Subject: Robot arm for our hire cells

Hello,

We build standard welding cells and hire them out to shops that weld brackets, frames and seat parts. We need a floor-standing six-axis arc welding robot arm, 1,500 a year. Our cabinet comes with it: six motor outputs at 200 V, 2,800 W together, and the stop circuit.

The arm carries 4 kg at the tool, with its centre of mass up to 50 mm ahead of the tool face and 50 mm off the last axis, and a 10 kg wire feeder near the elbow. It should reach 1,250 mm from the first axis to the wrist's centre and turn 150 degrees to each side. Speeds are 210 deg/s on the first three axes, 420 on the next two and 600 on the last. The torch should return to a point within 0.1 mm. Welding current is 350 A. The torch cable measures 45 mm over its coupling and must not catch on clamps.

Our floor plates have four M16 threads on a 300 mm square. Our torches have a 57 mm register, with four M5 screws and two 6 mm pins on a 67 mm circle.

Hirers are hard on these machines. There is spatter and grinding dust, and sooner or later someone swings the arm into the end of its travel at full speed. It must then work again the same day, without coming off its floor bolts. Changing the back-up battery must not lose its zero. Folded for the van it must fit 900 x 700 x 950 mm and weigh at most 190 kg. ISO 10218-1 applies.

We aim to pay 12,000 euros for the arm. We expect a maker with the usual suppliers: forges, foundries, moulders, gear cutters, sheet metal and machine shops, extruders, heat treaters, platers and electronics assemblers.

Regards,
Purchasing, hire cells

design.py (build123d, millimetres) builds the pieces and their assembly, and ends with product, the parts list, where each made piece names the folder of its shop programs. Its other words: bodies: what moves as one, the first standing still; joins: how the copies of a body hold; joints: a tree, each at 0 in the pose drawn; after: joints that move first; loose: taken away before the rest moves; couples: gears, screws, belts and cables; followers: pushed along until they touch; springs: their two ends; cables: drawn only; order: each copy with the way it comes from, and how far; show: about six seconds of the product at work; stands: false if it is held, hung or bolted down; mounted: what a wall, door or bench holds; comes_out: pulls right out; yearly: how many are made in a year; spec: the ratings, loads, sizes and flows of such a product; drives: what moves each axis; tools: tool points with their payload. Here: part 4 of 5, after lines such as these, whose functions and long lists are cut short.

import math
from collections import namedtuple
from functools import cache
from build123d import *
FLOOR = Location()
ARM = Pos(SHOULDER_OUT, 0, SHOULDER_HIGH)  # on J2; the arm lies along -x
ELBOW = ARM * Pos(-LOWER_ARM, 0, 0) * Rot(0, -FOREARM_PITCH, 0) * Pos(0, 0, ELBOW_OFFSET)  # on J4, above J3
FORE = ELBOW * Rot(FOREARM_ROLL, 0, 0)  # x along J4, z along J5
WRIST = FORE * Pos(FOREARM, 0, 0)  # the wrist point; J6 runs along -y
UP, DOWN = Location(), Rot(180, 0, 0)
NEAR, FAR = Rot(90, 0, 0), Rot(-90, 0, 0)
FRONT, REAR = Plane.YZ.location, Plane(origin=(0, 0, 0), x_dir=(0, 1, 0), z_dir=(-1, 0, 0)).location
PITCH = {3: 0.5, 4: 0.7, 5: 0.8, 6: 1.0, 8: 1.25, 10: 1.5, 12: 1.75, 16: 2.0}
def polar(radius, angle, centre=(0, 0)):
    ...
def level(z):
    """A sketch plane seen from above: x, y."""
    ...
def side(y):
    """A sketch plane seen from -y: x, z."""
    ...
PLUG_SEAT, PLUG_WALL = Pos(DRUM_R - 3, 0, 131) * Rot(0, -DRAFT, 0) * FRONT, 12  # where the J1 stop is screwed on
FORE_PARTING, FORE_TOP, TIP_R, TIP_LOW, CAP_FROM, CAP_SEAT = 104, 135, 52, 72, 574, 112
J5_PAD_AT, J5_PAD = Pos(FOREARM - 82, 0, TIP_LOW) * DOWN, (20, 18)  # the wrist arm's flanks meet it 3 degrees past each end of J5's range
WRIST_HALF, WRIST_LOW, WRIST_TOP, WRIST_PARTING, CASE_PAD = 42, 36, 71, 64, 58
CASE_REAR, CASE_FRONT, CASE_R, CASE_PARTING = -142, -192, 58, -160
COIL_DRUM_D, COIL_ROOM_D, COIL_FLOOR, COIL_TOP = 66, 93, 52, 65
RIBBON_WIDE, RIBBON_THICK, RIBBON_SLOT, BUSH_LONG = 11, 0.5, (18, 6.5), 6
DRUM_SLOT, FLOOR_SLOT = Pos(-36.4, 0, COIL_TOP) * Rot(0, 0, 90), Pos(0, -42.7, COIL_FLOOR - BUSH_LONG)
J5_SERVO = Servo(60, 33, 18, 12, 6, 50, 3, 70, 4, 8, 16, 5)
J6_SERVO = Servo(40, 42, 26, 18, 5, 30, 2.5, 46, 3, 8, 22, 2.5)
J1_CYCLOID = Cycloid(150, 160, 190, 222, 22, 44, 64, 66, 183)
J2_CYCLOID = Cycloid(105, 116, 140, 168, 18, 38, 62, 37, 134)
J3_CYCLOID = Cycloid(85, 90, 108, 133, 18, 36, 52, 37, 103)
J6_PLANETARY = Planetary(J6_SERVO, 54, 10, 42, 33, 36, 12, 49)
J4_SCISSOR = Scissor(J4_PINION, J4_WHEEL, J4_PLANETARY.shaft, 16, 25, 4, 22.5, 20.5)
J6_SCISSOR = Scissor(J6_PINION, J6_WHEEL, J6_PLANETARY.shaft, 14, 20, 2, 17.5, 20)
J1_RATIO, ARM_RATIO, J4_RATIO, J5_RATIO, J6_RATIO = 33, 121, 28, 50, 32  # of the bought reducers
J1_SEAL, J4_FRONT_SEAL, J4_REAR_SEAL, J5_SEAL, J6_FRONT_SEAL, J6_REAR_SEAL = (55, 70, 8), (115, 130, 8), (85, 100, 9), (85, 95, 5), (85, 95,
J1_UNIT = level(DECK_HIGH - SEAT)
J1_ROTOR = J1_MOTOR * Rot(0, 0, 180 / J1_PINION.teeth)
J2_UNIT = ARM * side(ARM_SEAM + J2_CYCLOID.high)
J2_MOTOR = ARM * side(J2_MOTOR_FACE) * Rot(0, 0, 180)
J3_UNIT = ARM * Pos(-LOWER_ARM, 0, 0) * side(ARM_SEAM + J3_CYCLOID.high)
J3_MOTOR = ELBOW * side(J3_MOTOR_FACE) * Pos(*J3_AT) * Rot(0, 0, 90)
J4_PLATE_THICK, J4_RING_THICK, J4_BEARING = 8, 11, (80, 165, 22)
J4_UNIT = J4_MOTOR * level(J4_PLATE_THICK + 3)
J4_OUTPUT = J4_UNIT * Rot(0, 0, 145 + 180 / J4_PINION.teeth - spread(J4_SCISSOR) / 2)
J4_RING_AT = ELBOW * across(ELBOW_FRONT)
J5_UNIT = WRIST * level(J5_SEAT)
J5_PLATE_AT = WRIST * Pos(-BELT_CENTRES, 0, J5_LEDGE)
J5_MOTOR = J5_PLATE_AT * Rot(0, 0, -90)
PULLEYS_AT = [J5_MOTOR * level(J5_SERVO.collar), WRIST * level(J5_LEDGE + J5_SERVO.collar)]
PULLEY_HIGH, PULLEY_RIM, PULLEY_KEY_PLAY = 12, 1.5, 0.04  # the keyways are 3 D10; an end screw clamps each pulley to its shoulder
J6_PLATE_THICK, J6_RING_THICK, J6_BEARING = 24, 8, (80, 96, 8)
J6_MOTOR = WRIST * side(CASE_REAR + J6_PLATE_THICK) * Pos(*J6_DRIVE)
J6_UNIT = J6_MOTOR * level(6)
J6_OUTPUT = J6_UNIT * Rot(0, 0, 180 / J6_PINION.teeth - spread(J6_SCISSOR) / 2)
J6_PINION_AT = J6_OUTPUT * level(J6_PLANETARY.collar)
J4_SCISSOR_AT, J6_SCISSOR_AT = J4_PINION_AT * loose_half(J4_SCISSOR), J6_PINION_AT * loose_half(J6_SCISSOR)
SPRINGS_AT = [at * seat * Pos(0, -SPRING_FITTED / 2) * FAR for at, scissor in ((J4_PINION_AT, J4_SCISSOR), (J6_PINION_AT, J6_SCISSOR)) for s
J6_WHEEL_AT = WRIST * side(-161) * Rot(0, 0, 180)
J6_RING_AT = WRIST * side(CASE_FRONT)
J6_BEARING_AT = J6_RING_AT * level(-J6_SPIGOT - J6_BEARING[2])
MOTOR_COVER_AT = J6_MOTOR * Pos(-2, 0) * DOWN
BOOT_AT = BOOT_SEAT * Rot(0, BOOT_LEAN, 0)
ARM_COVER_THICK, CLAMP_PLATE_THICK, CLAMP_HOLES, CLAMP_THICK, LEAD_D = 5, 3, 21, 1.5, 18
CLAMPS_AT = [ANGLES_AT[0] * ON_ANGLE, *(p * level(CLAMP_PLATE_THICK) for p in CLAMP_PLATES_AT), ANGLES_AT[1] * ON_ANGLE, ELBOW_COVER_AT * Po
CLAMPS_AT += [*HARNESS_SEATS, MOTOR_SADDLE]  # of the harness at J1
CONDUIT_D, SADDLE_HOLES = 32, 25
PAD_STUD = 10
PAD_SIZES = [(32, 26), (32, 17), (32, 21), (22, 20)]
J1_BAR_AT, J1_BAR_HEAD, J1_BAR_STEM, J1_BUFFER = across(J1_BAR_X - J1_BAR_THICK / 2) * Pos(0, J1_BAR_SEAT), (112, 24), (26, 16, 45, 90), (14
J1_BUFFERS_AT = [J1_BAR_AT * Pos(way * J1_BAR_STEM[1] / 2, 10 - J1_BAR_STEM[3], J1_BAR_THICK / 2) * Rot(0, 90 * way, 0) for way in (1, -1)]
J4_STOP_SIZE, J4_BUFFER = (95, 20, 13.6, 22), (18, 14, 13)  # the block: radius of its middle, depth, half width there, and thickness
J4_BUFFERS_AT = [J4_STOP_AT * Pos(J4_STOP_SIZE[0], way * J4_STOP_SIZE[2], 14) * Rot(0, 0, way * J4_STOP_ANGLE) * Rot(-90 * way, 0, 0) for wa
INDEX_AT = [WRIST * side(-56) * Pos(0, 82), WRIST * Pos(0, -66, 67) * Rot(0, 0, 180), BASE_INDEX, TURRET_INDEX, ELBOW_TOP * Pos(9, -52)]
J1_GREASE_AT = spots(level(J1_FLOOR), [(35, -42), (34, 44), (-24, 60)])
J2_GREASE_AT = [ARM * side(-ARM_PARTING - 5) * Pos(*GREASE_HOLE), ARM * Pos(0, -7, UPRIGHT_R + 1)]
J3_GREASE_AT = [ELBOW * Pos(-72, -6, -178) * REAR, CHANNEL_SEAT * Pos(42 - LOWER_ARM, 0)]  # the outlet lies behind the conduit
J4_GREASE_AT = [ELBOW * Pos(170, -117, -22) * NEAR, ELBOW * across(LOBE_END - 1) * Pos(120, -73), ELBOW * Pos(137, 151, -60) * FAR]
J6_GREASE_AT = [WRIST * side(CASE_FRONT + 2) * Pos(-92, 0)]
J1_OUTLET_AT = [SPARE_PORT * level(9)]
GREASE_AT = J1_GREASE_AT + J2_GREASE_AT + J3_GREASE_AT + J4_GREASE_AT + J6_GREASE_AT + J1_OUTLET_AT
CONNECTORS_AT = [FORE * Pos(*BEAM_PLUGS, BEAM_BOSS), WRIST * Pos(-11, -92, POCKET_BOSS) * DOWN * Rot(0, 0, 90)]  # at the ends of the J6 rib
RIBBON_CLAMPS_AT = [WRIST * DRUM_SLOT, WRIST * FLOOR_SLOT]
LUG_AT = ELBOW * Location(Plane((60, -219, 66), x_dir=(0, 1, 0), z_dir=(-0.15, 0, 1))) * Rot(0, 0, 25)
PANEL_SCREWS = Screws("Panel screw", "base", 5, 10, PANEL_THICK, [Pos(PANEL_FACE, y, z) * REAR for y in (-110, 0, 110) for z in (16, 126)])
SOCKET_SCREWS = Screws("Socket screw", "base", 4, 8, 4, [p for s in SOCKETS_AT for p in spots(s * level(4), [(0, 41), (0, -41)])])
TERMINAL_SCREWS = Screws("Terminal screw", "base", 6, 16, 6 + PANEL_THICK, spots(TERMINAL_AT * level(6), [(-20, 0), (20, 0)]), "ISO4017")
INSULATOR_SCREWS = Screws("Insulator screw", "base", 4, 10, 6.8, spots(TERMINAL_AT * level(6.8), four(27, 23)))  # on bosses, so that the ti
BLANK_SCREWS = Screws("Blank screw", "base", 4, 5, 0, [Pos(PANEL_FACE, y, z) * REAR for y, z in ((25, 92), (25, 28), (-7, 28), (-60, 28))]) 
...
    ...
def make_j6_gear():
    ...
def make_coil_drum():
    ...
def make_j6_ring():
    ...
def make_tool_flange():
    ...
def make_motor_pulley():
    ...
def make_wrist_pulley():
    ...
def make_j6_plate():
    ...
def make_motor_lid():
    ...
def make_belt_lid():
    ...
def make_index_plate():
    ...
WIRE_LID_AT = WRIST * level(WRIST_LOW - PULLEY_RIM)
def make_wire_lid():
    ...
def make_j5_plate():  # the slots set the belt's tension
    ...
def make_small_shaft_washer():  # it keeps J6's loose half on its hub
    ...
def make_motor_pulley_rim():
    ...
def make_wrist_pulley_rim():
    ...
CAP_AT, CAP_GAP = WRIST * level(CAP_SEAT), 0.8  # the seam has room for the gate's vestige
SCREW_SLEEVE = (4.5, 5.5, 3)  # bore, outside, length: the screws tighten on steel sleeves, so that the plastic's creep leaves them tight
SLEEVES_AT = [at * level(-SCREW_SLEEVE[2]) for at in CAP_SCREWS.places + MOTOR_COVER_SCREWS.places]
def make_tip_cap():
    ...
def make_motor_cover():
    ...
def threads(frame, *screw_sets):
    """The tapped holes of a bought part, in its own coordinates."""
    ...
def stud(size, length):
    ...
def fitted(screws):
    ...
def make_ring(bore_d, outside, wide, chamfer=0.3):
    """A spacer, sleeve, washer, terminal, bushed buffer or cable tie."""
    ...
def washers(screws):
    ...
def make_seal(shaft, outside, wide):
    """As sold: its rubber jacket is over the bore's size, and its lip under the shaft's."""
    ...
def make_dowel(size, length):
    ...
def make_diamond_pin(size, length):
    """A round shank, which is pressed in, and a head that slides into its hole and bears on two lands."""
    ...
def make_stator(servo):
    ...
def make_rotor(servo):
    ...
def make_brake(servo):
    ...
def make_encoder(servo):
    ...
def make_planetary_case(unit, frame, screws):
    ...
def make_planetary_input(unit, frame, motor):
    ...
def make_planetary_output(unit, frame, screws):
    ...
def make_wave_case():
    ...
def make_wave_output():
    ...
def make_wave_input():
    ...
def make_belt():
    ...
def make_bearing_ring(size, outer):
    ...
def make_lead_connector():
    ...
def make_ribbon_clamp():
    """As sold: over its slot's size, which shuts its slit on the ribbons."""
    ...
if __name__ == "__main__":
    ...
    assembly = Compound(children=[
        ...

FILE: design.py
        *fitted(ROOT_SCREWS),  # Root screw
        FORE * make_forearm(),  # Forearm-1
        FORE * level(FORE_TOP) * make_motor_lid(),  # Motor lid-1
        *fitted(MOTOR_LID_SCREWS),  # Motor lid screw
        FORE * level(FORE_TOP) * make_belt_lid(),  # Belt lid-1
        *fitted(BELT_LID_SCREWS),  # Belt lid screw
        CAP_AT * make_tip_cap(),  # Tip cap-1
        *[at * make_ring(*SCREW_SLEEVE, 0.15) for at in SLEEVES_AT],  # Screw sleeve
        *fitted(CAP_SCREWS),  # Cap screw
        *[at * make_index_plate() for at in INDEX_AT],  # Index plate
        *fitted(INDEX_SCREWS),  # Index screw
        J5_PLATE_AT * make_j5_plate(),  # J5 plate-1
        *fitted(J5_PLATE_SCREWS),  # J5 plate screw
        J5_MOTOR * make_stator(J5_SERVO),  # J5 stator-1
        J5_MOTOR * make_rotor(J5_SERVO),  # J5 rotor-1
        J5_MOTOR * make_brake(J5_SERVO),  # J5 brake-1
        J5_MOTOR * make_encoder(J5_SERVO),  # J5 encoder-1
        *fitted(J5_MOTOR_SCREWS),  # J5 motor screw
        PULLEYS_AT[0] * make_motor_pulley(),  # Motor pulley-1
        PULLEYS_AT[0] * level(PULLEY_HIGH) * make_motor_pulley_rim(),  # Motor pulley rim-1
        *fitted(MOTOR_PULLEY_END),  # Motor pulley screw
        PULLEYS_AT[1] * make_wrist_pulley(),  # Wrist pulley-1
        PULLEYS_AT[1] * level(PULLEY_HIGH) * make_wrist_pulley_rim(),  # Wrist pulley rim-1
        *fitted(WRIST_PULLEY_END),  # Wrist pulley screw
        PULLEYS_AT[1] * level(2.5) * make_belt(),  # Belt-1
        J5_UNIT * make_wave_case(),  # J5 reducer case-1
        J5_UNIT * make_wave_input(),  # J5 reducer input-1
        J5_UNIT * make_wave_output(),  # J5 reducer output-1
        *fitted(J5_CASE),  # J5 case screw
        *fitted(J5_OUTPUT),  # J5 output screw
        *washers(J5_OUTPUT),  # J5 washer
        FORE * J5_PAD_AT * make_ring(8.2, *J5_PAD, 1),  # J5 pad-1
        *fitted(J5_PAD_SCREW),  # J5 pad screw
        *[at * make_lead_connector() for at in CONNECTORS_AT],  # Lead connector
        *fitted(CONNECTOR_SCREWS),  # Connector screw
        *[at * make_ribbon_clamp() for at in RIBBON_CLAMPS_AT],  # Ribbon clamp
        WRIST * make_coil_drum(),  # Coil drum-1
        *fitted(COIL_DRUM_SCREWS),  # Coil drum screw
        WRIST * level(WRIST_TOP - J5_SEAL[2]) * make_seal(*J5_SEAL),  # J5 seal-1
        WRIST * make_wrist_arm(),  # Wrist arm-1
        WIRE_LID_AT * make_wire_lid(),  # Wire lid-1
        *fitted(WIRE_LID_SCREWS),  # Wire lid screw
        WRIST * make_gear_case(),  # Gear case-1
        *fitted(CASE_SCREWS),  # Gear case screw
        *[at * level(-SMALL_DOWEL[1] / 2) * make_dowel(*SMALL_DOWEL) for at in SMALL_DOWELS_AT],  # Small dowel
        CASE_PINS_AT[1] * level(-SMALL_DOWEL[1] / 2) * make_diamond_pin(*SMALL_DOWEL),  # Diamond pin-1
        J6_MOTOR * make_j6_plate(),  # J6 plate-1
        J6_MOTOR * make_stator(J6_SERVO),  # J6 stator-1
        J6_MOTOR * make_rotor(J6_SERVO),  # J6 rotor-1
        J6_MOTOR * make_brake(J6_SERVO),  # J6 brake-1
        J6_MOTOR * make_encoder(J6_SERVO),  # J6 encoder-1
        *fitted(J6_MOTOR_SCREWS),  # J6 motor screw
        J6_UNIT * make_planetary_case(J6_PLANETARY, J6_UNIT, J6_MOTOR_SCREWS),  # J6 reducer case-1
        J6_UNIT * make_planetary_input(J6_PLANETARY, J6_UNIT, J6_MOTOR),  # J6 reducer input-1
        J6_OUTPUT * make_planetary_output(J6_PLANETARY, J6_OUTPUT, J6_END),  # J6 reducer output-1
        J6_PINION_AT * make_j6_pinion(),  # J6 pinion-1
        J6_SCISSOR_AT * make_j6_scissor(),  # J6 scissor-1
        J6_PINION_AT * level(J6_SCISSOR.long) * make_small_shaft_washer(),  # Small shaft washer-1
        *fitted(J6_END),  # J6 pinion screw
        *fitted(J6_PLATE_SCREWS),  # J6 plate screw
        MOTOR_COVER_AT * make_motor_cover(),  # Motor cover-1
        *fitted(MOTOR_COVER_SCREWS),  # Motor cover screw
        J6_WHEEL_AT * make_j6_gear(),  # J6 gear-1
        J6_BEARING_AT * make_bearing_ring(J6_BEARING, True),  # J6 bearing outer-1
        J6_BEARING_AT * make_bearing_ring(J6_BEARING, False),  # J6 bearing inner-1
        WRIST * side(CASE_REAR) * make_seal(*J6_REAR_SEAL),  # J6 rear seal-1
        J6_RING_AT * level(3) * make_seal(*J6_FRONT_SEAL),  # J6 front seal-1
        J6_RING_AT * make_j6_ring(),  # J6 ring-1
        *fitted(J6_RING_SCREWS),  # J6 ring screw
        J6_RING_AT * make_tool_flange(),  # Tool flange-1
        *fitted(FLANGE_SCREWS),  # Flange screw
    ])

# ---------------------------------------------------------------- product
IVORY, BLACK, STEEL, AMBER, RUBBER = "#eeeddf paint", "black paint", "blackened steel", "#c9821c plastic", "black rubber"
IRON, CAST, BILLET, PLATE, GEAR_STEEL = "cast iron", "aluminium A356", "aluminium 6061-T6", "steel DC01", "case-hardening steel 16MnCr5"
MADE = {
    (IRON, IVORY): ["Base", "Turret"],
    (CAST, IVORY): ["Lower arm", "Elbow", "Elbow cover", "Neck", "Forearm", "Wrist arm", "Gear case"],
    (BILLET, IVORY): ["J4 ring", "J4 plate", "J3 stop"],
    (BILLET, BLACK): ["J6 plate"],
    (BILLET, "anodised aluminium"): ["Cable tube", "Coil drum"],
    (BILLET, "aluminium"): ["Motor pulley", "Wrist pulley"],
    (GEAR_STEEL, "steel"): ["J1 gear", "J1 pinion", "J4 gear", "J4 pinion", "J4 scissor", "J6 gear", "J6 pinion", "J6 scissor", "Wear sleeve"],
    ("spring steel", "steel"): ["Scissor spring"],
    ("steel C45", STEEL): ["J6 ring", "Tool flange"],
    ("acetal (POM)", "black plastic"): ["Liner"],
    (PLATE, IVORY): ["Box lid", "Turret lid", "Side cover", "Boot plate", "Index plate", "Bottom plate"],
    ("aluminium 5052-H32", IVORY): ["Arm cover", "Clamp plate", "Angle plate", "Rear cover", "Neck lid", "Motor lid", "Belt lid", "Wire lid"],
    ("mild steel S235", IVORY): ["Lead angle"],
    ("mild steel S235", BLACK): ["Connector panel"],
    ("mild steel S235", "zinc steel"): ["J1 bar"],
    ("steel C45", "zinc steel"): ["J1 stop", "J4 stop"],
    (PLATE, "zinc steel"): ["J5 plate", "Shaft washer", "Small shaft washer", "Large shaft washer", "Motor pulley rim", "Wrist pulley rim"],
    ("mild steel S235", "#f2c40c paint"): ["Lifting bracket"],
    ("ABS V0", "#eeeddf plastic"): ["Tip cap", "Motor cover"],  # flame-retardant, since they lie in the arc's spatter
    ("rubber CR", RUBBER): ["Boot"],
    ("FR4", "green"): ["Battery board"],
}


def bought(name, grams, finish="steel", material="steel", tapped_holes=None):
    return {"bought": name, "grams": grams, "finish": finish, "material": material, **({"threads": tapped_holes} if tapped_holes else {})}


TOP_RPM = {"J1": 6000, "J2": 5000, "J3": 5000, "J4": 6000, "J5": 6000, "J6": 6000}


def servomotor(joint, watts, grams, frame=None, end=None, brake=BLACK):
    name = f"{joint} AC servomotor 200 V {watts} W, {TOP_RPM[joint]} rpm at most, with 24 V brake and 17 bit absolute encoder"
    return {f"{joint} stator": bought(name, round(0.55 * grams), BLACK), f"{joint} rotor": bought(name, round(0.2 * grams), tapped_holes=end and threads(frame, end)),
            f"{joint} brake": bought(name, round(0.2 * grams), brake), f"{joint} encoder": bought(name, round(0.05 * grams), "black plastic", "plastic")}


def reducer(joint, name, **parts):
    """parts: grams, and the frame and screws of the tapped holes."""
    return {f"{joint} reducer {part}": bought(f"{joint} {name}", grams, tapped_holes=threads(*holes) if holes else None) for part, (grams, *holes) in parts.items()}


def bearing(joint, name, grams):
    return {f"{joint} bearing outer": bought(name, round(0.55 * grams)), f"{joint} bearing inner": bought(name, round(0.45 * grams))}


def seal(size, grams):
    return bought("radial shaft seal {}x{}x{} NBR".format(*size), grams, RUBBER, "rubber NBR")


def screw(s):
    """One kind of each size goes to the bench: with a patch, if any of its uses needs one."""
    kind = lambda screws: f"{screws.standard} M{screws.size}x{screws.length}"
    locked = any(kind(other) == kind(s) and 0 < other.grip < other.size for other in SCREWS if other is not LIFTER_BOLTS)
    return {"bought": kind(s) + (" with nylon locking patch" if locked else ""), "finish": "zinc steel" if s.standard == "ISO4017" else STEEL}


PIECES = {
    **{name: {"folder": name.lower().replace(" ", "_"), "material": material, "finish": finish} for (material, finish), names in MADE.items() for name in names},
    **{s.name: screw(s) for s in SCREWS},
    **servomotor("J1", 750, 3300, J1_ROTOR, J1_END), **servomotor("J2", 1200, 7000, J2_MOTOR, J2_END), **servomotor("J3", 550, 5800, J3_MOTOR, J3_END),
    **servomotor("J4", 150, 1300, brake="aluminium"), **servomotor("J5", 100, 750, J5_MOTOR, MOTOR_PULLEY_END), **servomotor("J6", 50, 550),
    **reducer("J1", f"hollow cycloidal reducer 490 N m {J1_RATIO}:1 with main bearings", case=[5600], carrier=[7400, J1_UNIT, J1_CARRIER], input=[500, J1_UNIT, J1_WHEEL_SCREWS]),
    **reducer("J2", f"cycloidal reducer 520 N m {ARM_RATIO}:1 with main bearings", case=[2600, J2_UNIT, J2_CASE], carrier=[3400, J2_UNIT, J2_CARRIER], input=[300]),
    **reducer("J3", f"cycloidal reducer 245 N m {ARM_RATIO}:1 with main bearings", case=[1500], carrier=[2000, J3_UNIT, J3_CARRIER], input=[300]),
    **reducer("J4", f"low-backlash planetary gearbox size 60 {J4_RATIO}:1, 1 arcmin", case=[650, J4_UNIT, J4_MOTOR_SCREWS], input=[50], output=[120, J4_OUTPUT, J4_END]),
    **reducer("J5", f"strain wave reducer size 17 {J5_RATIO}:1 with crossed-roller bearing", case=[370], input=[90], output=[200, J5_UNIT, J5_OUTPUT]),
    **reducer("J6", f"low-backlash planetary gearbox size 42 {J6_RATIO}:1, 3 arcmin", case=[240, J6_UNIT, J6_MOTOR_SCREWS], input=[25], output=[45, J6_OUTPUT, J6_END]),
    "J5 reducer input": bought(f"J5 strain wave reducer size 17 {J5_RATIO}:1 with crossed-roller bearing", 90, tapped_holes=threads(J5_UNIT, WRIST_PULLEY_END)),
    **bearing("J1", "ball bearing 6814 70x90x10", 135), **bearing("J4", "crossed-roller bearing RU124 80x165x22", 2610), **bearing("J6", "crossed-roller bearing RA8008 80x96x8", 110),
    **{f"{joint} O-ring": bought(f"O-ring {unit.o_ring}x2 NBR", round(unit.o_ring / 80, 1), RUBBER, "rubber NBR") for joint, unit in (("J1", J1_CYCLOID), ("J2", J2_CYCLOID), ("J3", J3_CYCLOID))},
    "J1 seal": seal(J1_SEAL, 25), "J4 front seal": seal(J4_FRONT_SEAL, 60), "J4 rear seal": seal(J4_REAR_SEAL, 40), "J5 seal": seal(J5_SEAL, 12), "J6 rear seal": seal(J6_REAR_SEAL, 18), "J6 front seal": seal(J6_FRONT_SEAL, 12),
    "Belt": bought("timing belt HTD 800-5M-9", 28, RUBBER, "rubber"),
    **{name: bought("hardened and ground diamond dowel pin {}x{}, shank p6, head f7".format(*size), grams) for name, size, grams in (("Dowel", DOWEL, 3), ("Diamond pin", SMALL_DOWEL, 0.8))},
    "Small dowel": {"bought": "ISO2338 {}x{}".format(*SMALL_DOWEL)},
    "Screw sleeve": bought("steel compression limiter sleeve for M4, {}x{}x{}".format(*SCREW_SLEEVE), 0.2, "zinc steel"),
    "Lock nut": {"bought": "ISO4035 M12"}, "Terminal nut": {"bought": "ISO4032 M6"}, "Angle nut": {"bought": "ISO4032 M5"},
    **{f"{joint} washer": {"bought": f"ISO7089 M{screws.size}"} for joint, screws in (("J2", J2_CASE), ("J3", J3_CARRIER), ("J5", J5_OUTPUT))},
    "Harness socket": bought("keyed multipole connector 42 pins 250 V, 6 of 40 A and 36 of 16 A, with cap", 190, "#26262a plastic", "aluminium"),
    "Option socket": bought("round connector 12 pins with cap", 40, "yellow plastic", "brass", stud(12, 11)),
    "Feeder socket": bought("round flange connector 7 pins for the wire feeder", 30, "chrome", "brass"),
    "Junction": bought("keyed motor connector block 250 V, with two latched 6 pin connectors of 16 A for cores to 2.5 mm2 and two flat 6 pin connectors of 3 A", 70, "black plastic", "plastic"),
    "Signal junction": bought("keyed and screened signal connector block 40 pins 50 V 3 A, with six flat connectors", 35, "#6d7076 plastic", "plastic"),
    "Lead connector": bought("keyed twin connector for flat cable, 6 pins 250 V 3 A and 6 pins 50 V, in separate housings", 8, "black plastic", "plastic"),
    "Ribbon clamp": bought("split rubber strain relief bush for flat cable 11 x 1", 1, RUBBER, "rubber"),
    "Gas fitting": bought("bulkhead gas fitting M12", 22, "brass", "brass", stud(12, 11)),
    "Gas plug": bought("rubber dust cap 11 mm", 1, RUBBER, "rubber"),
    "Drain fitting": bought("bulkhead hose fitting M12, tapped M8", 20, "brass", "brass", stud(12, 11) + [{"male": False, "d": 8, "pitch": PITCH[8], "from": [0, 0, 9], "to": [0, 0, 1]}]),
    "Drain elbow": bought("hose elbow M8 for 8 mm hose", 14, "brass", "brass", stud(8, 8)),
    "Earth terminal": bought("crimp ring terminal 2.5-5", 0.5, "tin", "copper"),
    "Welding terminal": bought("insulated feed-through terminal 350 A", 95, "tin", "copper"), "Insulator": bought("insulated feed-through terminal 350 A", 35, "black plastic", "bakelite"),
    "Cable lug": bought("crimp cable lug R80-10", 32, "tin", "copper"),
    "Battery": bought("lithium battery pack 3.6 V 7.2 Ah, three AA cells in a holder with fuse, lead and plug", 65, "#2850a0 plastic", "plastic"),
    "Board spacer": bought("nylon spacer 3.2x6x5", 0.2, "white plastic", "PA6"),
    "Lead clamp": bought("saddle clamp 20 mm", 16, "zinc steel"), "Conduit clamp": bought("saddle clamp 32 mm with a rib for corrugated conduit", 22, "zinc steel"),
    "J1 buffer": bought("self-adhesive urethane buffer strip {}x{}x{}".format(*J1_BUFFER), 1.2, AMBER, "TPU"), "J4 buffer": bought("self-adhesive urethane buffer block {}x{}x{}".format(*J4_BUFFER), 3.9, AMBER, "TPU"), "J5 pad": bought("urethane stop buffer {}x{} on a steel bush for M8".format(*J5_PAD), 9, AMBER, "TPU"),
    "Grease plug": bought("hexagon socket sealing screw M8 for a grease port", 4, "zinc steel", tapped_holes=stud(8, 6)),
    "Blind plug": bought("rubber blanking plug 22 mm", 5, RUBBER, "rubber"),
    "Bore grommet": bought("rubber grommet 56x66", 8, RUBBER, "rubber"), "Cable grommet": bought("rubber grommet 14x22", 4, RUBBER, "rubber"), "Sensor grommet": bought("rubber grommet 6x22", 5, RUBBER, "rubber"),
    "Edge guard": bought("clip-on rubber edge guard for 2.5 mm sheet", 1, RUBBER, "rubber"), "Boot tie": bought("cable tie 4 mm", 1, "black plastic", "PA6") | {"flexible": True},
    **{name: bought(f"urethane stop buffer {d}x{h} with M6 stud", round(d * d * h / 900), AMBER, "TPU", stud(6, PAD_STUD))
       for name, (d, h) in zip(("J2 forward pad", "J2 rear pad", "J3 fold pad", "J3 stretch pad"), PAD_SIZES)},
}
COUNTS = {s.name: len(s.places) for s in SCREWS} | {"Terminal nut": 2, "Angle nut": 2, "Harness socket": 2, "Board spacer": 4, "Blind plug": 2, "Clamp plate": 2, "J1 buffer": 2, "J4 buffer": 2}
COUNTS |= {"J2 washer": len(J2_CASE.places), "J3 washer": len(J3_CARRIER.places), "J5 washer": len(J5_OUTPUT.places), "Scissor spring": len(SPRINGS_AT), "Screw sleeve": len(SLEEVES_AT)}


def copies(*names):
    """Every copy of each piece named."""
    return [copy for name in names for copy in ([name] if name.rpartition("-")[2].isdigit() else [f"{name}-{k + 1}" for k in range(COUNTS.get(name, 1))])]


def screwed(piece, screws, number):
    """One copy of a piece that stands on several links, and its two screws."""
    return [f"{piece}-{number}", f"{screws.name}-{2 * number - 1}", f"{screws.name}-{2 * number}"]


def index(number):
    return screwed("Index plate", INDEX_SCREWS, number)


def saddle(number):
    return screwed("Conduit clamp", SADDLE_SCREWS, number)


def ribbon_end(number):
    return [*screwed("Lead connector", CONNECTOR_SCREWS, number), f"Ribbon clamp-{number}"]


def motor_body(joint):
    return [f"{joint} {part}" for part in ("stator", "brake", "encoder")]


J1_PLUGS, J2_PLUGS, J3_PLUGS, J4_PLUGS, J6_PLUGS, J1_OUTLET = (
    [f"Grease plug-{GREASE_AT.index(at) + 1}" for at in places] for places in (J1_GREASE_AT, J2_GREASE_AT, J3_GREASE_AT, J4_GREASE_AT, J6_GREASE_AT, J1_OUTLET_AT))
J4_SPRINGS, J6_SPRINGS = copies("Scissor spring")[: J4_SCISSOR.springs], copies("Scissor spring")[J4_SCISSOR.springs :]
CAP_SLEEVES, COVER_SLEEVES = copies("Screw sleeve")[: len(CAP_SCREWS.places)], copies("Screw sleeve")[len(CAP_SCREWS.places) :]

LINKS = {
    "base": ["Base"],
    "turret": ["Turret", "J1 bar", "J1 buffer", "J1 reducer case", "J1 O-ring", "J1 bearing outer", "J1 seal", *motor_body("J1"), "J2 reducer carrier", "Dowel-2", *motor_body("J2"), "Turret lid", "Cable grommet", "Side cover", "Gas fitting-2", "Lock nut-3",
               "Boot", "Boot plate", "Boot tie", "Lead angle-1", "Angle nut", "Angle plate", "Lead clamp-1", "Lead clamp-9", *saddle(1), *index(4), *J1_PLUGS, J2_PLUGS[1]],
    "lower arm": ["Lower arm", "J2 reducer case", "J2 O-ring", "J3 reducer case", "J3 O-ring", "Arm cover", "Clamp plate", "Lead clamp-2", "Lead clamp-3", "J2 forward pad", "J2 rear pad", "J3 fold pad", "J3 stop",
                  "Earth terminal-2", "J2 washer", "Dowel-5", *saddle(2), J2_PLUGS[0], J3_PLUGS[1]],
    "elbow": ["Elbow", "J4 stop", "J4 buffer", "J3 reducer carrier", "Dowel-3", *motor_body("J3"), *motor_body("J4"), "J4 plate", "J4 reducer case", "J4 bearing outer", "J4 ring", "J4 front seal", "J4 rear seal", "Elbow cover", "Rear cover", "Bore grommet",
              "Sensor grommet", "Edge guard", "Blind plug", "Feeder socket", "Junction", "Signal junction", "Lead angle-2", "Lead clamp-4", "Lead clamp-5", "Cable lug", "J3 stretch pad", "J3 washer",
              "Small dowel-4", *saddle(3), *index(5), J3_PLUGS[0], *J4_PLUGS],
    "forearm": ["Forearm", "Neck", "Dowel-4", "Liner", "Neck lid", "J4 gear", "J4 bearing inner", "Motor lid", "Belt lid", "Tip cap", *CAP_SLEEVES, "J5 plate", *motor_body("J5"), "Belt", "J5 reducer case",
                "Wear sleeve", "J5 pad", "Coil drum", *index(1), *ribbon_end(1)],
    "wrist": ["Wrist arm", "J5 reducer output", "Wire lid", "Gear case", "J6 plate", *motor_body("J6"), "J6 reducer case", "Motor cover", "J6 bearing outer", "J6 rear seal", "J6 front seal", "J6 ring", *J6_PLUGS,
              *(f"Small dowel-{k}" for k in range(1, 4)), "Diamond pin", *COVER_SLEEVES, "J5 washer", "J5 seal", *index(2), *ribbon_end(2)],
    "flange": ["Tool flange", "J6 gear", "J6 bearing inner"],
    "J1 gear": ["J1 gear", "J1 reducer input", "J1 bearing inner"], "J1 rotor": ["J1 rotor", "J1 pinion", "Shaft washer-1"],
    "J2 rotor": ["J2 rotor", "J2 reducer input"], "J3 rotor": ["J3 rotor", "J3 reducer input"],
    "J4 pinion": ["J4 pinion", "J4 reducer output", "Large shaft washer", *J4_SPRINGS], "J4 scissor": ["J4 scissor"], "J4 rotor": ["J4 rotor", "J4 reducer input"],
    "J5 input": ["J5 reducer input", "Wrist pulley", "Wrist pulley rim"], "J5 rotor": ["J5 rotor", "Motor pulley", "Motor pulley rim"],
    "J6 pinion": ["J6 pinion", "J6 reducer output", "Small shaft washer", *J6_SPRINGS], "J6 scissor": ["J6 scissor"], "J6 rotor": ["J6 rotor", "J6 reducer input"],
    "bracket": ["Lifting bracket"], "near bolt": ["Bracket bolt-1"], "far bolt": ["Bracket bolt-2"],
}


def spot(frame, *point):
    return list((frame * Pos(*point)).position)


def way(frame, sign=1):
    return list(Plane(frame).z_dir * sign)


def hinge(name, on, moves, frame, limits=None, **more):
    return {"name": name, "type": "hinge", "on": on, "moves": moves, "at": spot(frame, 0, 0, 0), "axis": way(frame), **({"range": limits} if limits else {}), **more}


def unit(follows, drive, ratio, joint, output):
    return {"follows": follows, "drive": drive, "ratio": ratio, "between": copies(f"{joint} reducer input", f"{joint} reducer {output}"), "unit": True}


def mesh(follows, drive, joint, wheel, small, sign):
    return {"follows": follows, "drive": drive, "ratio": sign * wheel.teeth / small.teeth, "between": copies(f"{joint} pinion", f"{joint} gear")}


def put(frame, travel, *names):
    """A step: these come in against the frame's z."""
    return {"put": [copy for name in names for copy in ([name] if name[0] == "@" else copies(name))], "from": way(frame), "travel": travel}


def screw_in(screws, which=slice(None), further=2):
    return {"put": copies(screws.name)[which], "from": way(screws.places[which][0]), "travel": screws.length + further}


def group(name, first, *steps):
    return {"group": name, "steps": [{"put": copies(*first)}, *steps]}


def whole_motor(joint):
    return [*motor_body(joint), f"{joint} rotor"]


def fit(piece, screws, number, travel):
    """The steps for one copy of a piece that stands on several links, and for its two screws."""
    one, *pair = screwed(piece, screws, number)
    return [put(screws.places[2 * number - 1], travel + clear, *names) for clear, names in ((0, [one]), (screws.length, pair))]


def whole_reducer(joint, output):
    return [f"{joint} reducer {part}" for part in ("case", "input", output)]


def o_ring(joint):
    return {"put": copies(f"{joint} O-ring"), "in_place": "opened"}


E_FRONT, E_REAR, E_NEAR, F_UP, F_DOWN, W_OUT, W_IN = ELBOW * FRONT, ELBOW * REAR, ELBOW * NEAR, FORE, FORE * DOWN, WRIST * NEAR, WRIST * FAR
ORDER = [
    {"put": ["Base-1"]}, put(PLUG_SEAT * DOWN, 30, "J1 stop"), screw_in(DRUM_PLUGS),
    put(UP, 12, "Dowel-1"), screw_in(EARTH_BOLT), *fit("Index plate", INDEX_SCREWS, 3, 5), put(DOWN, 30, "Drain elbow"),
    group("J1 gear", ["J1 gear"], put(UP, 30, "J1 bearing outer", "J1 bearing inner")),
    group("J1 reducer", whole_reducer("J1", "carrier"), o_ring("J1"), put(DOWN, 120, "Cable tube"), put(UP, 50, "@J1 gear"), screw_in(J1_WHEEL_SCREWS, further=12)),
    group("J1 motor", whole_motor("J1"), put(DOWN, 20, "J1 pinion"), put(DOWN, 5, "Shaft washer-1"), screw_in(J1_END)),
    group("turret", ["Turret"], put(UP, 145, *J1_PLUGS), put(UP, 10, J2_PLUGS[1]), put(DOWN, 70, "J1 seal"), put(DOWN, 80, "@J1 reducer"), screw_in(J1_CASE), put(UP, 180, "@J1 motor"), screw_in(J1_MOTOR_SCREWS)),
    put(UP, 110, "@turret"), screw_in(J1_CARRIER),
    group("J1 bar", ["J1 bar"], *(put(at, 6, name) for at, name in zip(J1_BUFFERS_AT, copies("J1 buffer")))), put(UP, 190, "@J1 bar"), screw_in(J1_BAR_SCREWS, further=70),
    put(DOWN, 35, "Lead clamp-6", "Lead clamp-7", "Lead clamp-8"), screw_in(BASE_CLAMP_SCREWS, further=26), put(DOWN, 10, "Bottom plate"), screw_in(BOTTOM_SCREWS),
    put(UP, 90, "Lead clamp-9"), screw_in(MOTOR_CLAMP_SCREWS, further=82), *fit("Conduit clamp", SADDLE_SCREWS, 1, 52), *fit("Index plate", INDEX_SCREWS, 4, 5),
    put(NEAR, 50, "Dowel-2"), group("J2 reducer", ["J2 reducer case", "J2 reducer carrier"], o_ring("J2")), put(NEAR, 70, "@J2 reducer"), screw_in(J2_CARRIER),
    group("J2 motor", whole_motor("J2"), put(NEAR, 45, "J2 reducer input"), screw_in(J2_END, further=26)), put(FAR, 100, "@J2 motor"), screw_in(J2_MOTOR_SCREWS),
    group("J3 reducer", ["J3 reducer case", "J3 reducer carrier"], o_ring("J3")),
    group("lower arm", ["Lower arm"], put(FAR, 30, "@J3 reducer"), screw_in(J3_CASE), put(UP, 14, "J2 forward pad", "J3 fold pad"), put(DOWN, 14, "J2 rear pad"), put(FAR, 12, "Dowel-5"),
          put(NEAR, 10, J2_PLUGS[0], J3_PLUGS[1]), put(NEAR, 80, "Earth terminal-2"), screw_in(ARM_EARTH, further=70), *fit("Conduit clamp", SADDLE_SCREWS, 2, 70)),
    put(NEAR, 140, "@lower arm"), put(NEAR, 60, "J2 washer"), screw_in(J2_CASE),
    group("elbow", ["Elbow"], put(E_NEAR, 50, "Dowel-3"), put(E_FRONT, 70, "J4 rear seal"), put(E_REAR, 14, "J3 stretch pad", J3_PLUGS[0]), put(E_NEAR, 10, J4_PLUGS[0]), put(E_FRONT, 10, J4_PLUGS[1]),
          put(FAR, 10, J4_PLUGS[2]), put(E_REAR, 12, "Small dowel-4"), *fit("Index plate", INDEX_SCREWS, 5, 5)),
    put(FAR, 200, "@elbow"), put(FAR, 22, "J3 washer"), screw_in(J3_CARRIER),
    group("J3 motor", whole_motor("J3"), put(NEAR, 45, "J3 reducer input"), screw_in(J3_END, further=20)), put(FAR, 95, "@J3 motor"), screw_in(J3_MOTOR_SCREWS), put(NEAR, 28, "J3 stop"), screw_in(STOP_SCREWS),
    group("J6 drive", ["J6 plate"], put(W_OUT, 30, *whole_reducer("J6", "output")), put(W_IN, 30, *whole_motor("J6")), screw_in(J6_MOTOR_SCREWS), put(W_OUT, 16, "J6 pinion"),
          put(W_OUT, 12, *J6_SPRINGS), put(W_OUT, 10, "J6 scissor"), put(W_OUT, 5, "Small shaft washer"), screw_in(J6_END)),
    group("J6 ring", ["J6 ring"], put(W_OUT, 10, "J6 front seal")),
    group("motor cover", ["Motor cover"], put(W_OUT, 5, *COVER_SLEEVES)), group("tip cap", ["Tip cap"], put(F_DOWN, 5, *CAP_SLEEVES)),
    group("gear case", ["Gear case"], put(W_IN, 12, "J6 rear seal"), put(W_OUT, 60, "J6 gear"), put(W_OUT, 17, "J6 bearing outer", "J6 bearing inner"), put(W_OUT, 14, "@J6 ring"), screw_in(J6_RING_SCREWS),
          put(W_OUT, 18, "Tool flange"), screw_in(FLANGE_SCREWS), put(W_IN, 10, "Small dowel-3"), put(W_IN, 45, "@J6 drive"), screw_in(J6_PLATE_SCREWS), put(W_IN, 100, "@motor cover"), screw_in(MOTOR_COVER_SCREWS), put(W_OUT, 10, *J6_PLUGS),
          put(F_UP, 10, "Small dowel-1", "Diamond pin")),
    group("wrist arm", ["Wrist arm"], put(F_UP, 25, "Small dowel-2"), *fit("Index plate", INDEX_SCREWS, 2, 5), *fit("Lead connector", CONNECTOR_SCREWS, 2, 20), put(F_DOWN, 20, "Ribbon clamp-2"), put(F_UP, 8, "J5 seal")),
    group("coil drum", ["Coil drum"], put(F_UP, 10, "Ribbon clamp-1")),
    group("J5 drive", ["J5 plate"], put(F_DOWN, 25, *whole_motor("J5")), screw_in(J5_MOTOR_SCREWS), put(F_UP, 16, "Motor pulley")),
    group("J4 bearing", ["J4 ring"], put(E_FRONT, 12, "J4 front seal"), put(E_REAR, 20, "J4 bearing outer", "J4 bearing inner"), screw_in(J4_OUTER)),
    group("neck", ["Neck"], put(E_REAR, 25, "Wear sleeve"), put(E_FRONT, 160, "Liner"), put(F_UP, 5, "Neck lid"), screw_in(NECK_LID_SCREWS), put(E_FRONT, 12, "Dowel-4")),
    group("forearm", ["Forearm"], put(E_REAR, 20, "@neck"), screw_in(ROOT_SCREWS), *fit("Lead connector", CONNECTOR_SCREWS, 1, 45),
          put(F_DOWN, 5, "J5 pad"), screw_in(J5_PAD_SCREW), put(F_UP, 90, *whole_reducer("J5", "output")), screw_in(J5_CASE), put(F_UP, 25, "Wrist pulley"),
          put(F_UP, 105, "@J5 drive"), screw_in(J5_PLATE_SCREWS), {"put": ["Belt-1"], "in_place": "threaded"}, put(F_UP, 15, "Motor pulley rim", "Wrist pulley rim"), screw_in(MOTOR_PULLEY_END), screw_in(WRIST_PULLEY_END),
          put(F_DOWN, 22, "@coil drum"), screw_in(COIL_DRUM_SCREWS, further=14), put(F_DOWN, 25, "@wrist arm"), put(F_DOWN, 10, "J5 washer"), screw_in(J5_OUTPUT), put(F_DOWN, 5, "Wire lid"), screw_in(WIRE_LID_SCREWS), put(F_DOWN, 40, "@gear case"), screw_in(CASE_SCREWS),
          put(F_UP, 30, "Motor lid", "Belt lid"), put(F_UP, 30, "@tip cap"), screw_in(MOTOR_LID_SCREWS), screw_in(BELT_LID_SCREWS), screw_in(CAP_SCREWS), *fit("Index plate", INDEX_SCREWS, 1, 5),
          put(E_REAR, 120, "@J4 bearing"), put(E_REAR, 80, "J4 gear"), screw_in(J4_INNER)),
    put(E_FRONT, 110, "@forearm"),
    *({"put": [name], "path": [list(Vector(way(E_FRONT)) * 22), list(at.position - (J4_RING_AT * level(J4_RING_THICK)).position)]} for name, at in zip(copies("J4 ring screw"), J4_RING_SCREWS.places)),
    group("J4 stop", ["J4 stop"], *(put(at, 15, name) for at, name in zip(J4_BUFFERS_AT, copies("J4 buffer")))), put(E_FRONT, 25, "@J4 stop"), screw_in(J4_STOP_SCREWS),
    group("J4 drive", ["J4 plate"], put(E_FRONT, 10, *whole_reducer("J4", "output")), put(E_REAR, 40, *whole_motor("J4")), screw_in(J4_MOTOR_SCREWS), put(E_FRONT, 20, "J4 pinion"),
          put(E_FRONT, 12, *J4_SPRINGS), put(E_FRONT, 10, "J4 scissor"), put(E_FRONT, 5, "Large shaft washer"), screw_in(J4_END)),
    put(E_REAR, 90, "@J4 drive"), screw_in(J4_PLATE_SCREWS),
    group("rear cover", ["Rear cover"], put(E_REAR, 8, "Bore grommet", "Sensor grommet"), put(ELBOW * DOWN, 8, "Edge guard")), put(E_REAR, 40, "@rear cover"), screw_in(REAR_COVER_SCREWS),
    put(E_NEAR, 45, "Junction", "Signal junction"), screw_in(JUNCTION_SCREWS), *fit("Conduit clamp", SADDLE_SCREWS, 3, 42), put(ELBOW, 12, "Blind plug-1"), put(E_REAR, 14, "Blind plug-2", "Feeder socket"), screw_in(FEEDER_SCREWS),
    put(E_NEAR, 10, "Elbow cover"), screw_in(ELBOW_COVER_SCREWS), put(NEAR, 10, "Arm cover"), screw_in(ARM_COVER_SCREWS),
    group("turret lid", ["Turret lid"], put(UP, 8, "Cable grommet")), put(UP, 8, "@turret lid"), screw_in(TURRET_LID_SCREWS),
    group("side cover", ["Side cover"], put(NEAR, 15, "Gas fitting-2"), put(FAR, 12, "Lock nut-3"), put(NEAR, 5, "Angle plate"), put(NEAR, 5, "Lead angle-1"), screw_in(TURRET_ANGLE_SCREWS), put(FAR, 8, "Angle nut")),
    put(NEAR, 15, "@side cover"), screw_in(SIDE_COVER_SCREWS),
    group("boot", ["Boot"], put(BOOT_AT, 140, "Boot plate"), {"put": ["Boot tie-1"], "in_place": "tied"}), put(NEAR, 120, "@boot"), screw_in(BOOT_SCREWS),
    put(NEAR, 10, "Lead angle-2", "Clamp plate"), screw_in(ELBOW_ANGLE_SCREWS),
    *(put(at, 22, f"Lead clamp-{k + 1}") for k, at in enumerate(CLAMPS_AT[:5])), screw_in(TURRET_CLAMP_SCREWS), screw_in(ARM_CLAMP_SCREWS), screw_in(ELBOW_CLAMP_SCREWS, slice(2)), screw_in(ELBOW_CLAMP_SCREWS, slice(2, 4)), put(LUG_AT, 20, "Cable lug"),
    group("panel", ["Connector panel"], put(REAR, 25, "Harness socket", "Option socket", "Gas fitting-1", "Drain fitting"), put(REAR, 25, "Welding terminal", "Insulator"), screw_in(SOCKET_SCREWS), screw_in(TERMINAL_SCREWS),
          screw_in(INSULATOR_SCREWS), screw_in(BLANK_SCREWS), put(FRONT, 14, "Lock nut-1", "Lock nut-2", "Lock nut-4", "Terminal nut"), put(REAR, 10, "Gas plug", *J1_OUTLET)),
    put(REAR, 25, "@panel"), screw_in(PANEL_SCREWS),
    put(UP, 40, "Board spacer", "Battery", "Earth terminal-1"), screw_in(BASE_EARTH, further=30), put(UP, 40, "Battery board"), screw_in(BOARD_SCREWS, further=30), screw_in(BATTERY_SCREWS, further=34), put(UP, 5, "Box lid"), screw_in(BOX_LID_SCREWS),
    put(FAR, 280, "Lifting bracket"), screw_in(LIFTER_BOLTS),
]


def cable(diameter, *legs, finish=RUBBER, stretch=slice(None)):
    """Each leg: the body that carries it, its frame, and points along the way."""
    points = [(body, Vector(spot(frame, *point))) for body, frame, *leg in legs for point in leg]
    steps = [(b[1] - a[1]).normalized() for a, b in zip(points, points[1:])]
    return {"d": diameter, "finish": finish, "through": [[body, list(at), list((a + b).normalized())] for (body, at), a, b in zip(points, steps[:1] + steps, steps + steps[-1:])][stretch]}


COIL_TURNS, COIL_FROM, COIL_SLACK = 5.75, 180, 4.3  # clockwise and outward from that angle on the drum; the slack shapes it


def ribbon(k, start, end):
    """One of J6's two flat cables, from its plug in the forearm to its plug in the wrist arm; the second lies outside the first."""
    g, high, count = (k - 0.5) * RIBBON_THICK, (COIL_FLOOR + COIL_TOP) / 2, round(8 * COIL_TURNS)
    inner, packed = COIL_DRUM_D / 2 + 1.2 * RIBBON_THICK, 2 * RIBBON_THICK * COIL_TURNS
    free = COIL_ROOM_D / 2 - 1.2 * RIBBON_THICK - inner - packed
    coil = [(*polar(inner + g + packed * t + free * t**COIL_SLACK, COIL_FROM - 360 * COIL_TURNS * t), high) for t in (n / count for n in range(1, count))]
    drum, floor = DRUM_SLOT.position.X - g, FLOOR_SLOT.position.Y - g
    return cable(RIBBON_THICK, ("forearm", FORE, (489, start, 97), (550, 0, 94 - g), (586, 0, 93.5 - g)),
                 ("forearm", WRIST, (-47 - g, 0, 91.5 - g), (-44.5 - g, 0, 85), (-43 - g, 0, 79.5 - g), (-38.5 - g, 0, 77.5 - g), (drum, 0, 74), (drum, 0, 70), (drum, 0, 65), (drum + 1.5, 3, 60), *coil[: count // 2]),
                 ("wrist", WRIST, *coil[count // 2 :], (4, floor - 2, 57), (0, floor, 52), (0, floor, 47), (0, floor - 1.5, 43 - g), (-1, -52, 41.5 - g), (end / 2 - 3, -65, 43.5 - g), (end, -77, 49)))


# Electrics. The controller's cabinet is left out; it holds the six drivers, the brake relays and the stop circuit, which cuts the drives and drops the brakes.
#   200 V AC from each driver, by the power socket: J1 750 W (4.4 A, 13 A peak), J2 1200 W (9.1 A, 25.4 A), J3 550 W (5.2 A, 15.2 A), J4 150 W (1.3 A, 4 A), J5 100 W (0.9 A, 3 A), J6 50 W (0.6 A, 2 A).
#   J1's and J2's phases take the socket's six 40 A pins. Cores: 2.5 mm2 for J2, 1 mm2 for J1 and J3, 0.3 mm2 for the wrist.
#   24 V DC, 3 A in all, from the brake relays: two cores in each motor's power cable. Earth: a core in each of them, to the motor's frame and the casting under it;
#   the base and the lower arm have a wire and a screw of their own.
#   5 V DC, 0.6 A in all, and a serial pair from each driver, by the signal socket: the six absolute encoders. 3.6 V from the battery board keeps their count while the supply is off.
#   24 V DC, 2 A, in the signal trunk: the torch's shock sensor, an input of the stop circuit, and, from the option socket, the wire feeder.
#   Welding current, 350 A at 36 V from the welding source: the insulated terminal and its own lead.
#   J1 and J2 have cables of their own from the sockets; J3 to J6 share two trunks as far as the elbow. There the motors' junction has 4 x 6 pins (three phases, earth, brake; 16 A for J3 and J4, 3 A for J5 and J6),
#   and the signals' junction 4 x 6 (supply, serial pair, battery, screen), 2 for the shock sensor and 7 for the feeder.
# J1: the harness lies loose in the cable tube and in a bow under the deck. Between its clamps each line has 480 mm or more to twist in (the lead, the hose and the trunks 700): 360 degrees a metre at most.
# J2 and J3: the conduit is clamped in the turret, the arm and the elbow. From the turret's mouth to the arm's clamp it is 333 long, where J2 asks 322 at most; from there to the elbow's mouth 599, where J3 asks 567.
# J5: the coil is 1370 long and never bent under R 33, 66 thicknesses. It is tight on the drum at 5.95 turns and lies out on the wall at 5.05; J5 asks 5.87 to 5.13.
#   Each end is folded at its bush and taped to its wall there. It is wound tight to pass the J5 seal, whose lip faces outward against spatter and dust.
SLEEVE, WRAP, EARTH = "#33363c plastic", "#5a5d60 plastic", "#8fb31d plastic"
CONDUIT = [("turret", FLOOR, (75, -148, 242), (108, -148, 284), (151, -149, 321), (170, -148, 373), (152, -146, 417), (106, -143, 438)), ("lower arm", ARM, (-108, -140, -8), (-162, -126, -36), (-216, -140, -66),
           (-265, -151, -58), (-324, -145, -10), (-377, -131, -6), (-438, -129, -40), (-498, -139, -50)), ("elbow", FLOOR, (-383, -137, 409), (-395, -134, 468), (-369, -130, 516)), ("elbow", ELBOW, (90, -128, -85),
           (116, -128, -40))]
WELDING_LEAD = [("base", FLOOR, (-259.5, 75, 52), (-216, 73, 38), (-165, 68, 24), (-124, 66, 22), (-96, 66, 22), (-59, 56, 17), (-16, 19, 24), (7, -6, 62), (10, -10, 115)), ("turret", FLOOR, (9, -3, 160), (-10, 11, 206),
                (-51, 56, 241), (-118, 72, 246), (-163, 36, 240), (-165, -40, 238), (-153, -74, 244), (-113, -162, 254.5), (-96, -197, 254.5), (-56, -231, 245), (10, -234, 224), (62, -232, 214), (89, -229.5, 229), (100, -229.5, 246),
                (123, -241, 290), (167, -315, 330)), ("lower arm", FLOOR, (154, -352, 376), (110, -340, 408), (78, -268, 408), (45, -208, 396), (-10, -194, 394), (-60, -194, 394), (-185, -194, 394), (-235, -194, 394),
                (-285, -195, 393), (-353, -226, 380)), ("elbow", ELBOW, (9, -224, -200), (30, -208, -136), (76, -199, -97), (95.3, -200, -72), (127, -187, -7), (97, -179, 42), (33, -183, 60), (-26, -178, 18),
                (-12, -189, -44), (46, -209, -48), (72, -219, 5), (61.5, -219, 56), (57.8, -219, 81))]
CLAMPED = [("turret", 18), ("lower arm", 36), ("lower arm", 36), ("elbow", 14), ("elbow", 14), ("base", 12), ("base", 12), ("base", 12), ("turret", 10)]  # each lead clamp's link, and half its wrap
SLEEVES = [cable(26, *WELDING_LEAD, finish=SLEEVE, stretch=slice(*ends)) for ends in ((-25, -19), (-15, -10))]
SLEEVE_ENDS = [(body, Vector(at), Vector(way) * inward) for sleeve in SLEEVES for (body, at, way), inward in ((sleeve["through"][0], 1), (sleeve["through"][-1], -1))]
CABLES = [
    # Slit corrugated conduit, with the two trunks in it; J3 draws on its wave under the arm's cover
    cable(CONDUIT_D, *CONDUIT, finish=SLEEVE),
    # Welding lead, from the terminal to the wire feeder's place
    cable(LEAD_D, *WELDING_LEAD),
    # Its corrugated sleeves at J2 and J3, the ties at their ends, and the shrink sleeve on its lug
    *SLEEVES,
    *(cable(29, (body, FLOOR, at + way * 8, at + way * 13)) for body, at, way in SLEEVE_ENDS),
    cable(21, ("elbow", LUG_AT, (0, 0, -20), (0, 0, 15))),
    # Rubber wraps, by which the clamps grip the lead and the bundles
    *(cable(20.4, (body, at, (0, -half, 10), (0, half, 10)), finish=WRAP) for (body, half), at in zip(CLAMPED, CLAMPS_AT)),
    # Gas hose
    cable(8, ("base", FLOOR, (-260.5, 9, 72), (-229, -3, 67), (-192, -35, 48), (-157, -56, 30), (-124, -60, 26), (-100, -63, 26), (-66, -80, 25), (-21, -106, 24), (42, -103, 26), (87, -61, 26), (84, -26, 18), (51, -7, 12),
          (22, 0, 27), (14, 7, 68), (14, 7, 112)), ("turret", FLOOR, (19, 6, 160), (17, -7, 209), (1, -56, 246), (-33, -119, 255), (-41, -145, 255), (-45, -171, 255))),
    # Hose from J1's grease drain
    cable(8, ("base", FLOOR, (46, 46, 18), (58, 60, 18), (63, 94, 17), (18, 119, 14), (-70, 106, 12), (-134, 96, 12), (-178, 69, 13), (-213, 32, 25), (-238, 16, 35), (-261, 9, 41))),
    # J1 power and brake
    cable(6, ("base", FLOOR, (-253.5, -34, 50), (-225, -28, 40), (-186, -12, 28), (-152, -4, 28), (-128, -2, 28), (-98, -10, 18), (-72, -44, 11), (-44, -83, 11), (-1, -98, 11), (15, -76, 11), (-2, -41, 12), (-11, -16, 27),
          (-13, -9, 69), (-13, -9, 112)), ("turret", FLOOR, (-16, -11, 160), (-10, -23, 192), (-5, -41, 206), (-5, -61, 210), (-18, -85, 209), (-48, -91, 211), (-69, -73, 213), (-75, -50, 214))),
    # J1 encoder
    cable(5, ("base", FLOOR, (-253.5, -86, 52), (-224, -75, 41), (-189, -30, 20), (-152, -6, 17), (-128, -6, 20), (-105, -14, 21), (-74, -44, 19), (-42, -83, 19), (-1, -99, 18), (16, -76, 17), (-5, -43, 17), (-18, -14, 31),
          (-16, -2, 68), (-15, -2, 112)), ("turret", FLOOR, (-14, -4, 160), (-12, -19, 197), (-5, -41, 212), (-4, -61, 217), (-16, -89, 231), (-50, -93, 255), (-70, -70, 265), (-75, -46.5, 267))),
    # J2 power and brake
    cable(8, ("base", FLOOR, (-253.5, -34, 66), (-226, -23, 54), (-185, -3, 32), (-152, 5, 24), (-128, 4, 19), (-102, -14, 12), (-79, -48, 13), (-47, -91, 12), (2, -106, 12), (25, -78, 12), (13, -40, 14), (-1, -19, 31),
          (-5, -12, 69), (-4, -12, 112)), ("turret", FLOOR, (-2, -10, 160), (1, -22, 193), (2, -41, 204), (3, -61, 206), (21, -99, 221), (46, -92, 249), (47, -36, 257), (31, 27, 231), (20, 51, 249), (8, 51.3, 284),
          (28, 55, 323), (76, 94, 318), (117, 94, 302), (149, 77, 319), (160, 68, 352))),
    # J2 encoder
    cable(5, ("base", FLOOR, (-253.5, -86, 66), (-223, -74, 53), (-190, -18, 15), (-152, 3, 16), (-128, -3, 15), (-108, -21, 15), (-81, -50, 19), (-44, -90, 19), (0, -104, 18), (23, -80, 19), (4, -44, 16), (-10, -20, 32),
          (-11, -16, 69), (-11, -16, 112)), ("turret", FLOOR, (-10, -15, 160), (-4, -17, 197), (1, -41, 213), (3, -61, 216), (12, -84, 228), (27, -79, 252), (22, -30, 257), (4, 23, 245), (6, 52, 256), (7, 58.2, 284),
          (28, 58, 311), (72, 106, 303), (120, 123, 304), (152, 141, 331), (160, 149, 359))),
    # Power trunk for J3 to J6
    cable(10, ("base", FLOOR, (-253.5, -34, 88), (-229, -43, 71), (-194, -57, 40), (-157, -63, 23), (-124, -65, 18), (-100, -68, 18), (-70, -89, 17), (-22, -114, 15), (43, -109, 13), (98, -61, 14), (91, -6, 14), (50, 13, 14),
          (14, 17, 26), (-3, 18, 66), (-6, 16, 112)), ("turret", FLOOR, (0, 19, 160), (25, 14, 196), (54, -28, 209), (56, -94, 198), (58, -137, 213)), *CONDUIT, ("elbow", ELBOW, (127, -125, -24))),
    # Signal trunk for J3 to J6, the shock sensor and the feeder
    cable(8, ("base", FLOOR, (-253.5, -86, 86), (-224, -87, 72), (-184, -81, 43), (-156, -73, 29), (-124, -69, 26), (-100, -73, 26), (-71, -91, 27), (-21, -115, 24), (42, -112, 24), (96, -61, 26), (89, -17, 21), (51, 2, 13),
          (19, 9, 28), (5, 13, 68), (5, 16, 112)), ("turret", FLOOR, (11, 17, 160), (29, 1, 196), (43, -56, 211), (46, -110, 213), (58, -139, 223)), *CONDUIT, ("elbow", ELBOW, (123, -143, -31), (131, -154, -13), (132, -157, 14),
          (128, -144, 41), (124, -130, 56))),
    # Encoder backup
    cable(4, ("base", FLOOR, (-223.5, -45, 151), (-223, -61, 147), (-226, -76, 134), (-237, -84, 112), (-253.5, -86, 99))),
    # The battery's lead
    cable(3, ("base", FLOOR, (-223.5, 23, 151), (-226, 14, 153), (-229, 3.5, 153))),
    # J3 power and brake
    cable(6, ("elbow", ELBOW, (112, -127, -15), (101, -121, -17), (96, -104, -21), (95, -68, -32), (94, -16, -68), (88, 8, -77), (71, 17, -79), (20, 29, -92), (-47, 53, -105), (-81, 59, -138), (-73, 58, -174))),
    # J3 encoder
    cable(5, ("elbow", ELBOW, (113, -133, 50), (105, -132, 22), (103, -116, -5), (104, -85, -24), (105, -48, -55), (98, -10, -77), (89, 15, -82), (68, 27, -84), (19, 43, -90), (-46, 75, -111), (-78, 120, -150), (-68, 139, -184))),
    # J4 power and brake
    cable(5, ("elbow", ELBOW, (112, -127, 2), (99, -122, 2), (93, -103, -2), (89, -51, -41), (90, -1, -67), (85, 32, -78), (48, 47, -59), (35, 70, -42), (31, 87.5, -35))),
    # J4 encoder
    cable(4, ("elbow", ELBOW, (113, -126, 50), (106, -121, 27), (105, -100, -5), (112, -50, -46), (97, 7, -64), (75, 34, -77), (40, 48, -66), (1, 64, -44), (-19, 92, -37))),

    # Lead for the torch's shock sensor
    cable(6, ("elbow", ELBOW, (99, -126, 50), (101, -115, 32), (104, -94, 29), (97, -76, 39), (78, -72, 43), (49, -76, 33), (19, -37, -7), (-29, 19, -68), (-76, 64, -146), (-106, 83, -237), (-133, 83, -368))),
    # Wire feeder's signals
    cable(6, ("elbow", ELBOW, (99, -133, 50), (90, -134, 21), (72, -132, -2), (52, -128, -13))),
    # J5 power and brake
    cable(4, ("elbow", ELBOW, (116, -132, 17), (99, -125, 13), (92, -104, 10), (89, -74, 16), (91, -52, 48), (92, -8, 80), (92, 40, 63), (92, 41, 33)), ("forearm", FORE, (102, 28, 21), (124, 18, 29), (149, 8, 33), (186, 11, 31),
          (216, -1, 42), (238, -5, 50), (262, 24, 51), (280, 40, 56), (319, 36, 74), (326.5, 12, 88))),
    # J5 encoder
    cable(4, ("elbow", ELBOW, (99, -119, 50), (99, -114, 26), (99, -93, 9), (96, -69, 18), (97, -51, 49), (97, -8, 80), (97, 40, 63), (96, 41, 35)), ("forearm", FORE, (105, 22, 26), (124, 14, 31), (150, 3, 33.5), (175, 2, 33.5),
          (197, 2, 35), (218, -1, 47), (237, -2, 51), (255, 26, 47), (280, 41, 48), (319, 34, 52), (325.5, 7, 53))),
    # J6 power and brake: to the connector in the forearm, over J5 as a ribbon, and on to the motor
    cable(4, ("elbow", ELBOW, (116, -122, 28), (107, -117, 22), (103, -103, 18), (101, -73, 20), (101, -51, 49), (102, -8, 80), (102, 41, 63), (101, 38, 38)), ("forearm", FORE, (109, 16, 30), (124, 8, 32), (151, -3, 34), (190, -7, 32),
          (211, 4, 43), (237, 1, 46), (256, -23, 48), (285, -40, 50), (340, -32, 63), (398, 10, 86), (435, 25, 95), (459, 29.5, 97))),
    ribbon(1, 29.5, -21.5),
    cable(4, ("wrist", WRIST, (-21.5, -107, 49), (-34, -114, 46), (-57, -113, 39), (-69, -102, 30), (-70, -90, 24))),
    # J6 encoder, likewise
    cable(4, ("elbow", ELBOW, (113, -119, 50), (107, -111, 32), (106, -87, 18), (107, -67, 26), (107, -49, 51), (107, -8, 80), (107, 40, 63), (107, 36, 40)), ("forearm", FORE, (113, 12, 35), (123, 1, 33), (151, -8, 33),
          (190, -11, 31), (218, 1, 47), (234, 4, 53), (260, -21, 54), (285, -40, 56), (340, -33, 68), (410, -5, 90), (459, 8.5, 97))),
    ribbon(0, 8.5, -0.5),
    cable(4, ("wrist", WRIST, (-0.5, -107, 49), (-12, -116, 48), (-36, -122, 47), (-62, -115, 39), (-76, -105, 31), (-79, -78, 30), (-74, -50, 24))),
    # Wire feeder's signals, from the option socket to the signal socket's back, where they join the trunk
    cable(6, ("base", FLOOR, (-260.5, 75, 101), (-243, 60, 103), (-226, 21, 105), (-220, -40, 102), (-231, -74, 96), (-253.5, -86, 93))),
    # Earth of the base
    cable(3, ("base", FLOOR, (-209, -70, 142), (-221, -68, 134), (-230, -62, 124), (-241, -43, 107), (-253.5, -34, 99)), finish=EARTH),
    # Earth of the lower arm, out of the power trunk beside the conduit's clamp
    cable(3, ("lower arm", ARM, (-176, -124, -38), (-188, -116, -21), (-203, -112, -14), (-221, -106, -21)), finish=EARTH),
]
BOLT_OUT, UNLOCKED = 360 * (LIFTER_BOLTS.length + 1) / PITCH[10], {"bracket": 280}
product = {
    "name": "Six-axis arc welding robot",
    "yearly": 1500,
    "pieces": PIECES,
    "bodies": {link: copies(*names, *(s.name for s in SCREWS if s.body == link)) for link, names in LINKS.items()},
    "joins": [[*copies(a, b), "press"] for a, b in (
        ("Dowel-1", "Base"), ("Dowel-2", "Turret"), ("Dowel-3", "Elbow"), ("Dowel-4", "Neck"), ("Small dowel-1", "Gear case"), ("Diamond pin", "Gear case"),
        ("Dowel-5", "Lower arm"), ("Small dowel-2", "Wrist arm"), ("Small dowel-3", "Gear case"), ("Small dowel-4", "Elbow"), ("Wear sleeve", "Neck"), ("Gas plug", "Gas fitting-1"), ("Cable tube", "J1 reducer carrier"), ("J1 bearing inner", "J1 gear"),
        ("J1 seal", "Turret"), ("J4 front seal", "J4 ring"), ("J4 rear seal", "Elbow"), ("J6 rear seal", "Gear case"), ("J6 front seal", "J6 ring"), ("Blind plug-1", "Elbow"), ("Blind plug-2", "Elbow"),
        ("J4 pinion", "J4 reducer output"), ("J6 pinion", "J6 reducer output"), ("J5 seal", "Wrist arm"), ("Ribbon clamp-1", "Coil drum"), ("Ribbon clamp-2", "Wrist arm"),
        *((name, "Tip cap") for name in CAP_SLEEVES), *((name, "Motor cover") for name in COVER_SLEEVES))]
    + [["Boot tie-1", "Boot-1", "tie"], ["Edge guard-1", "Rear cover-1", "clamp"], *([name, "J1 bar-1", "glue"] for name in copies("J1 buffer")), *([name, "J4 stop-1", "glue"] for name in copies("J4 buffer"))],
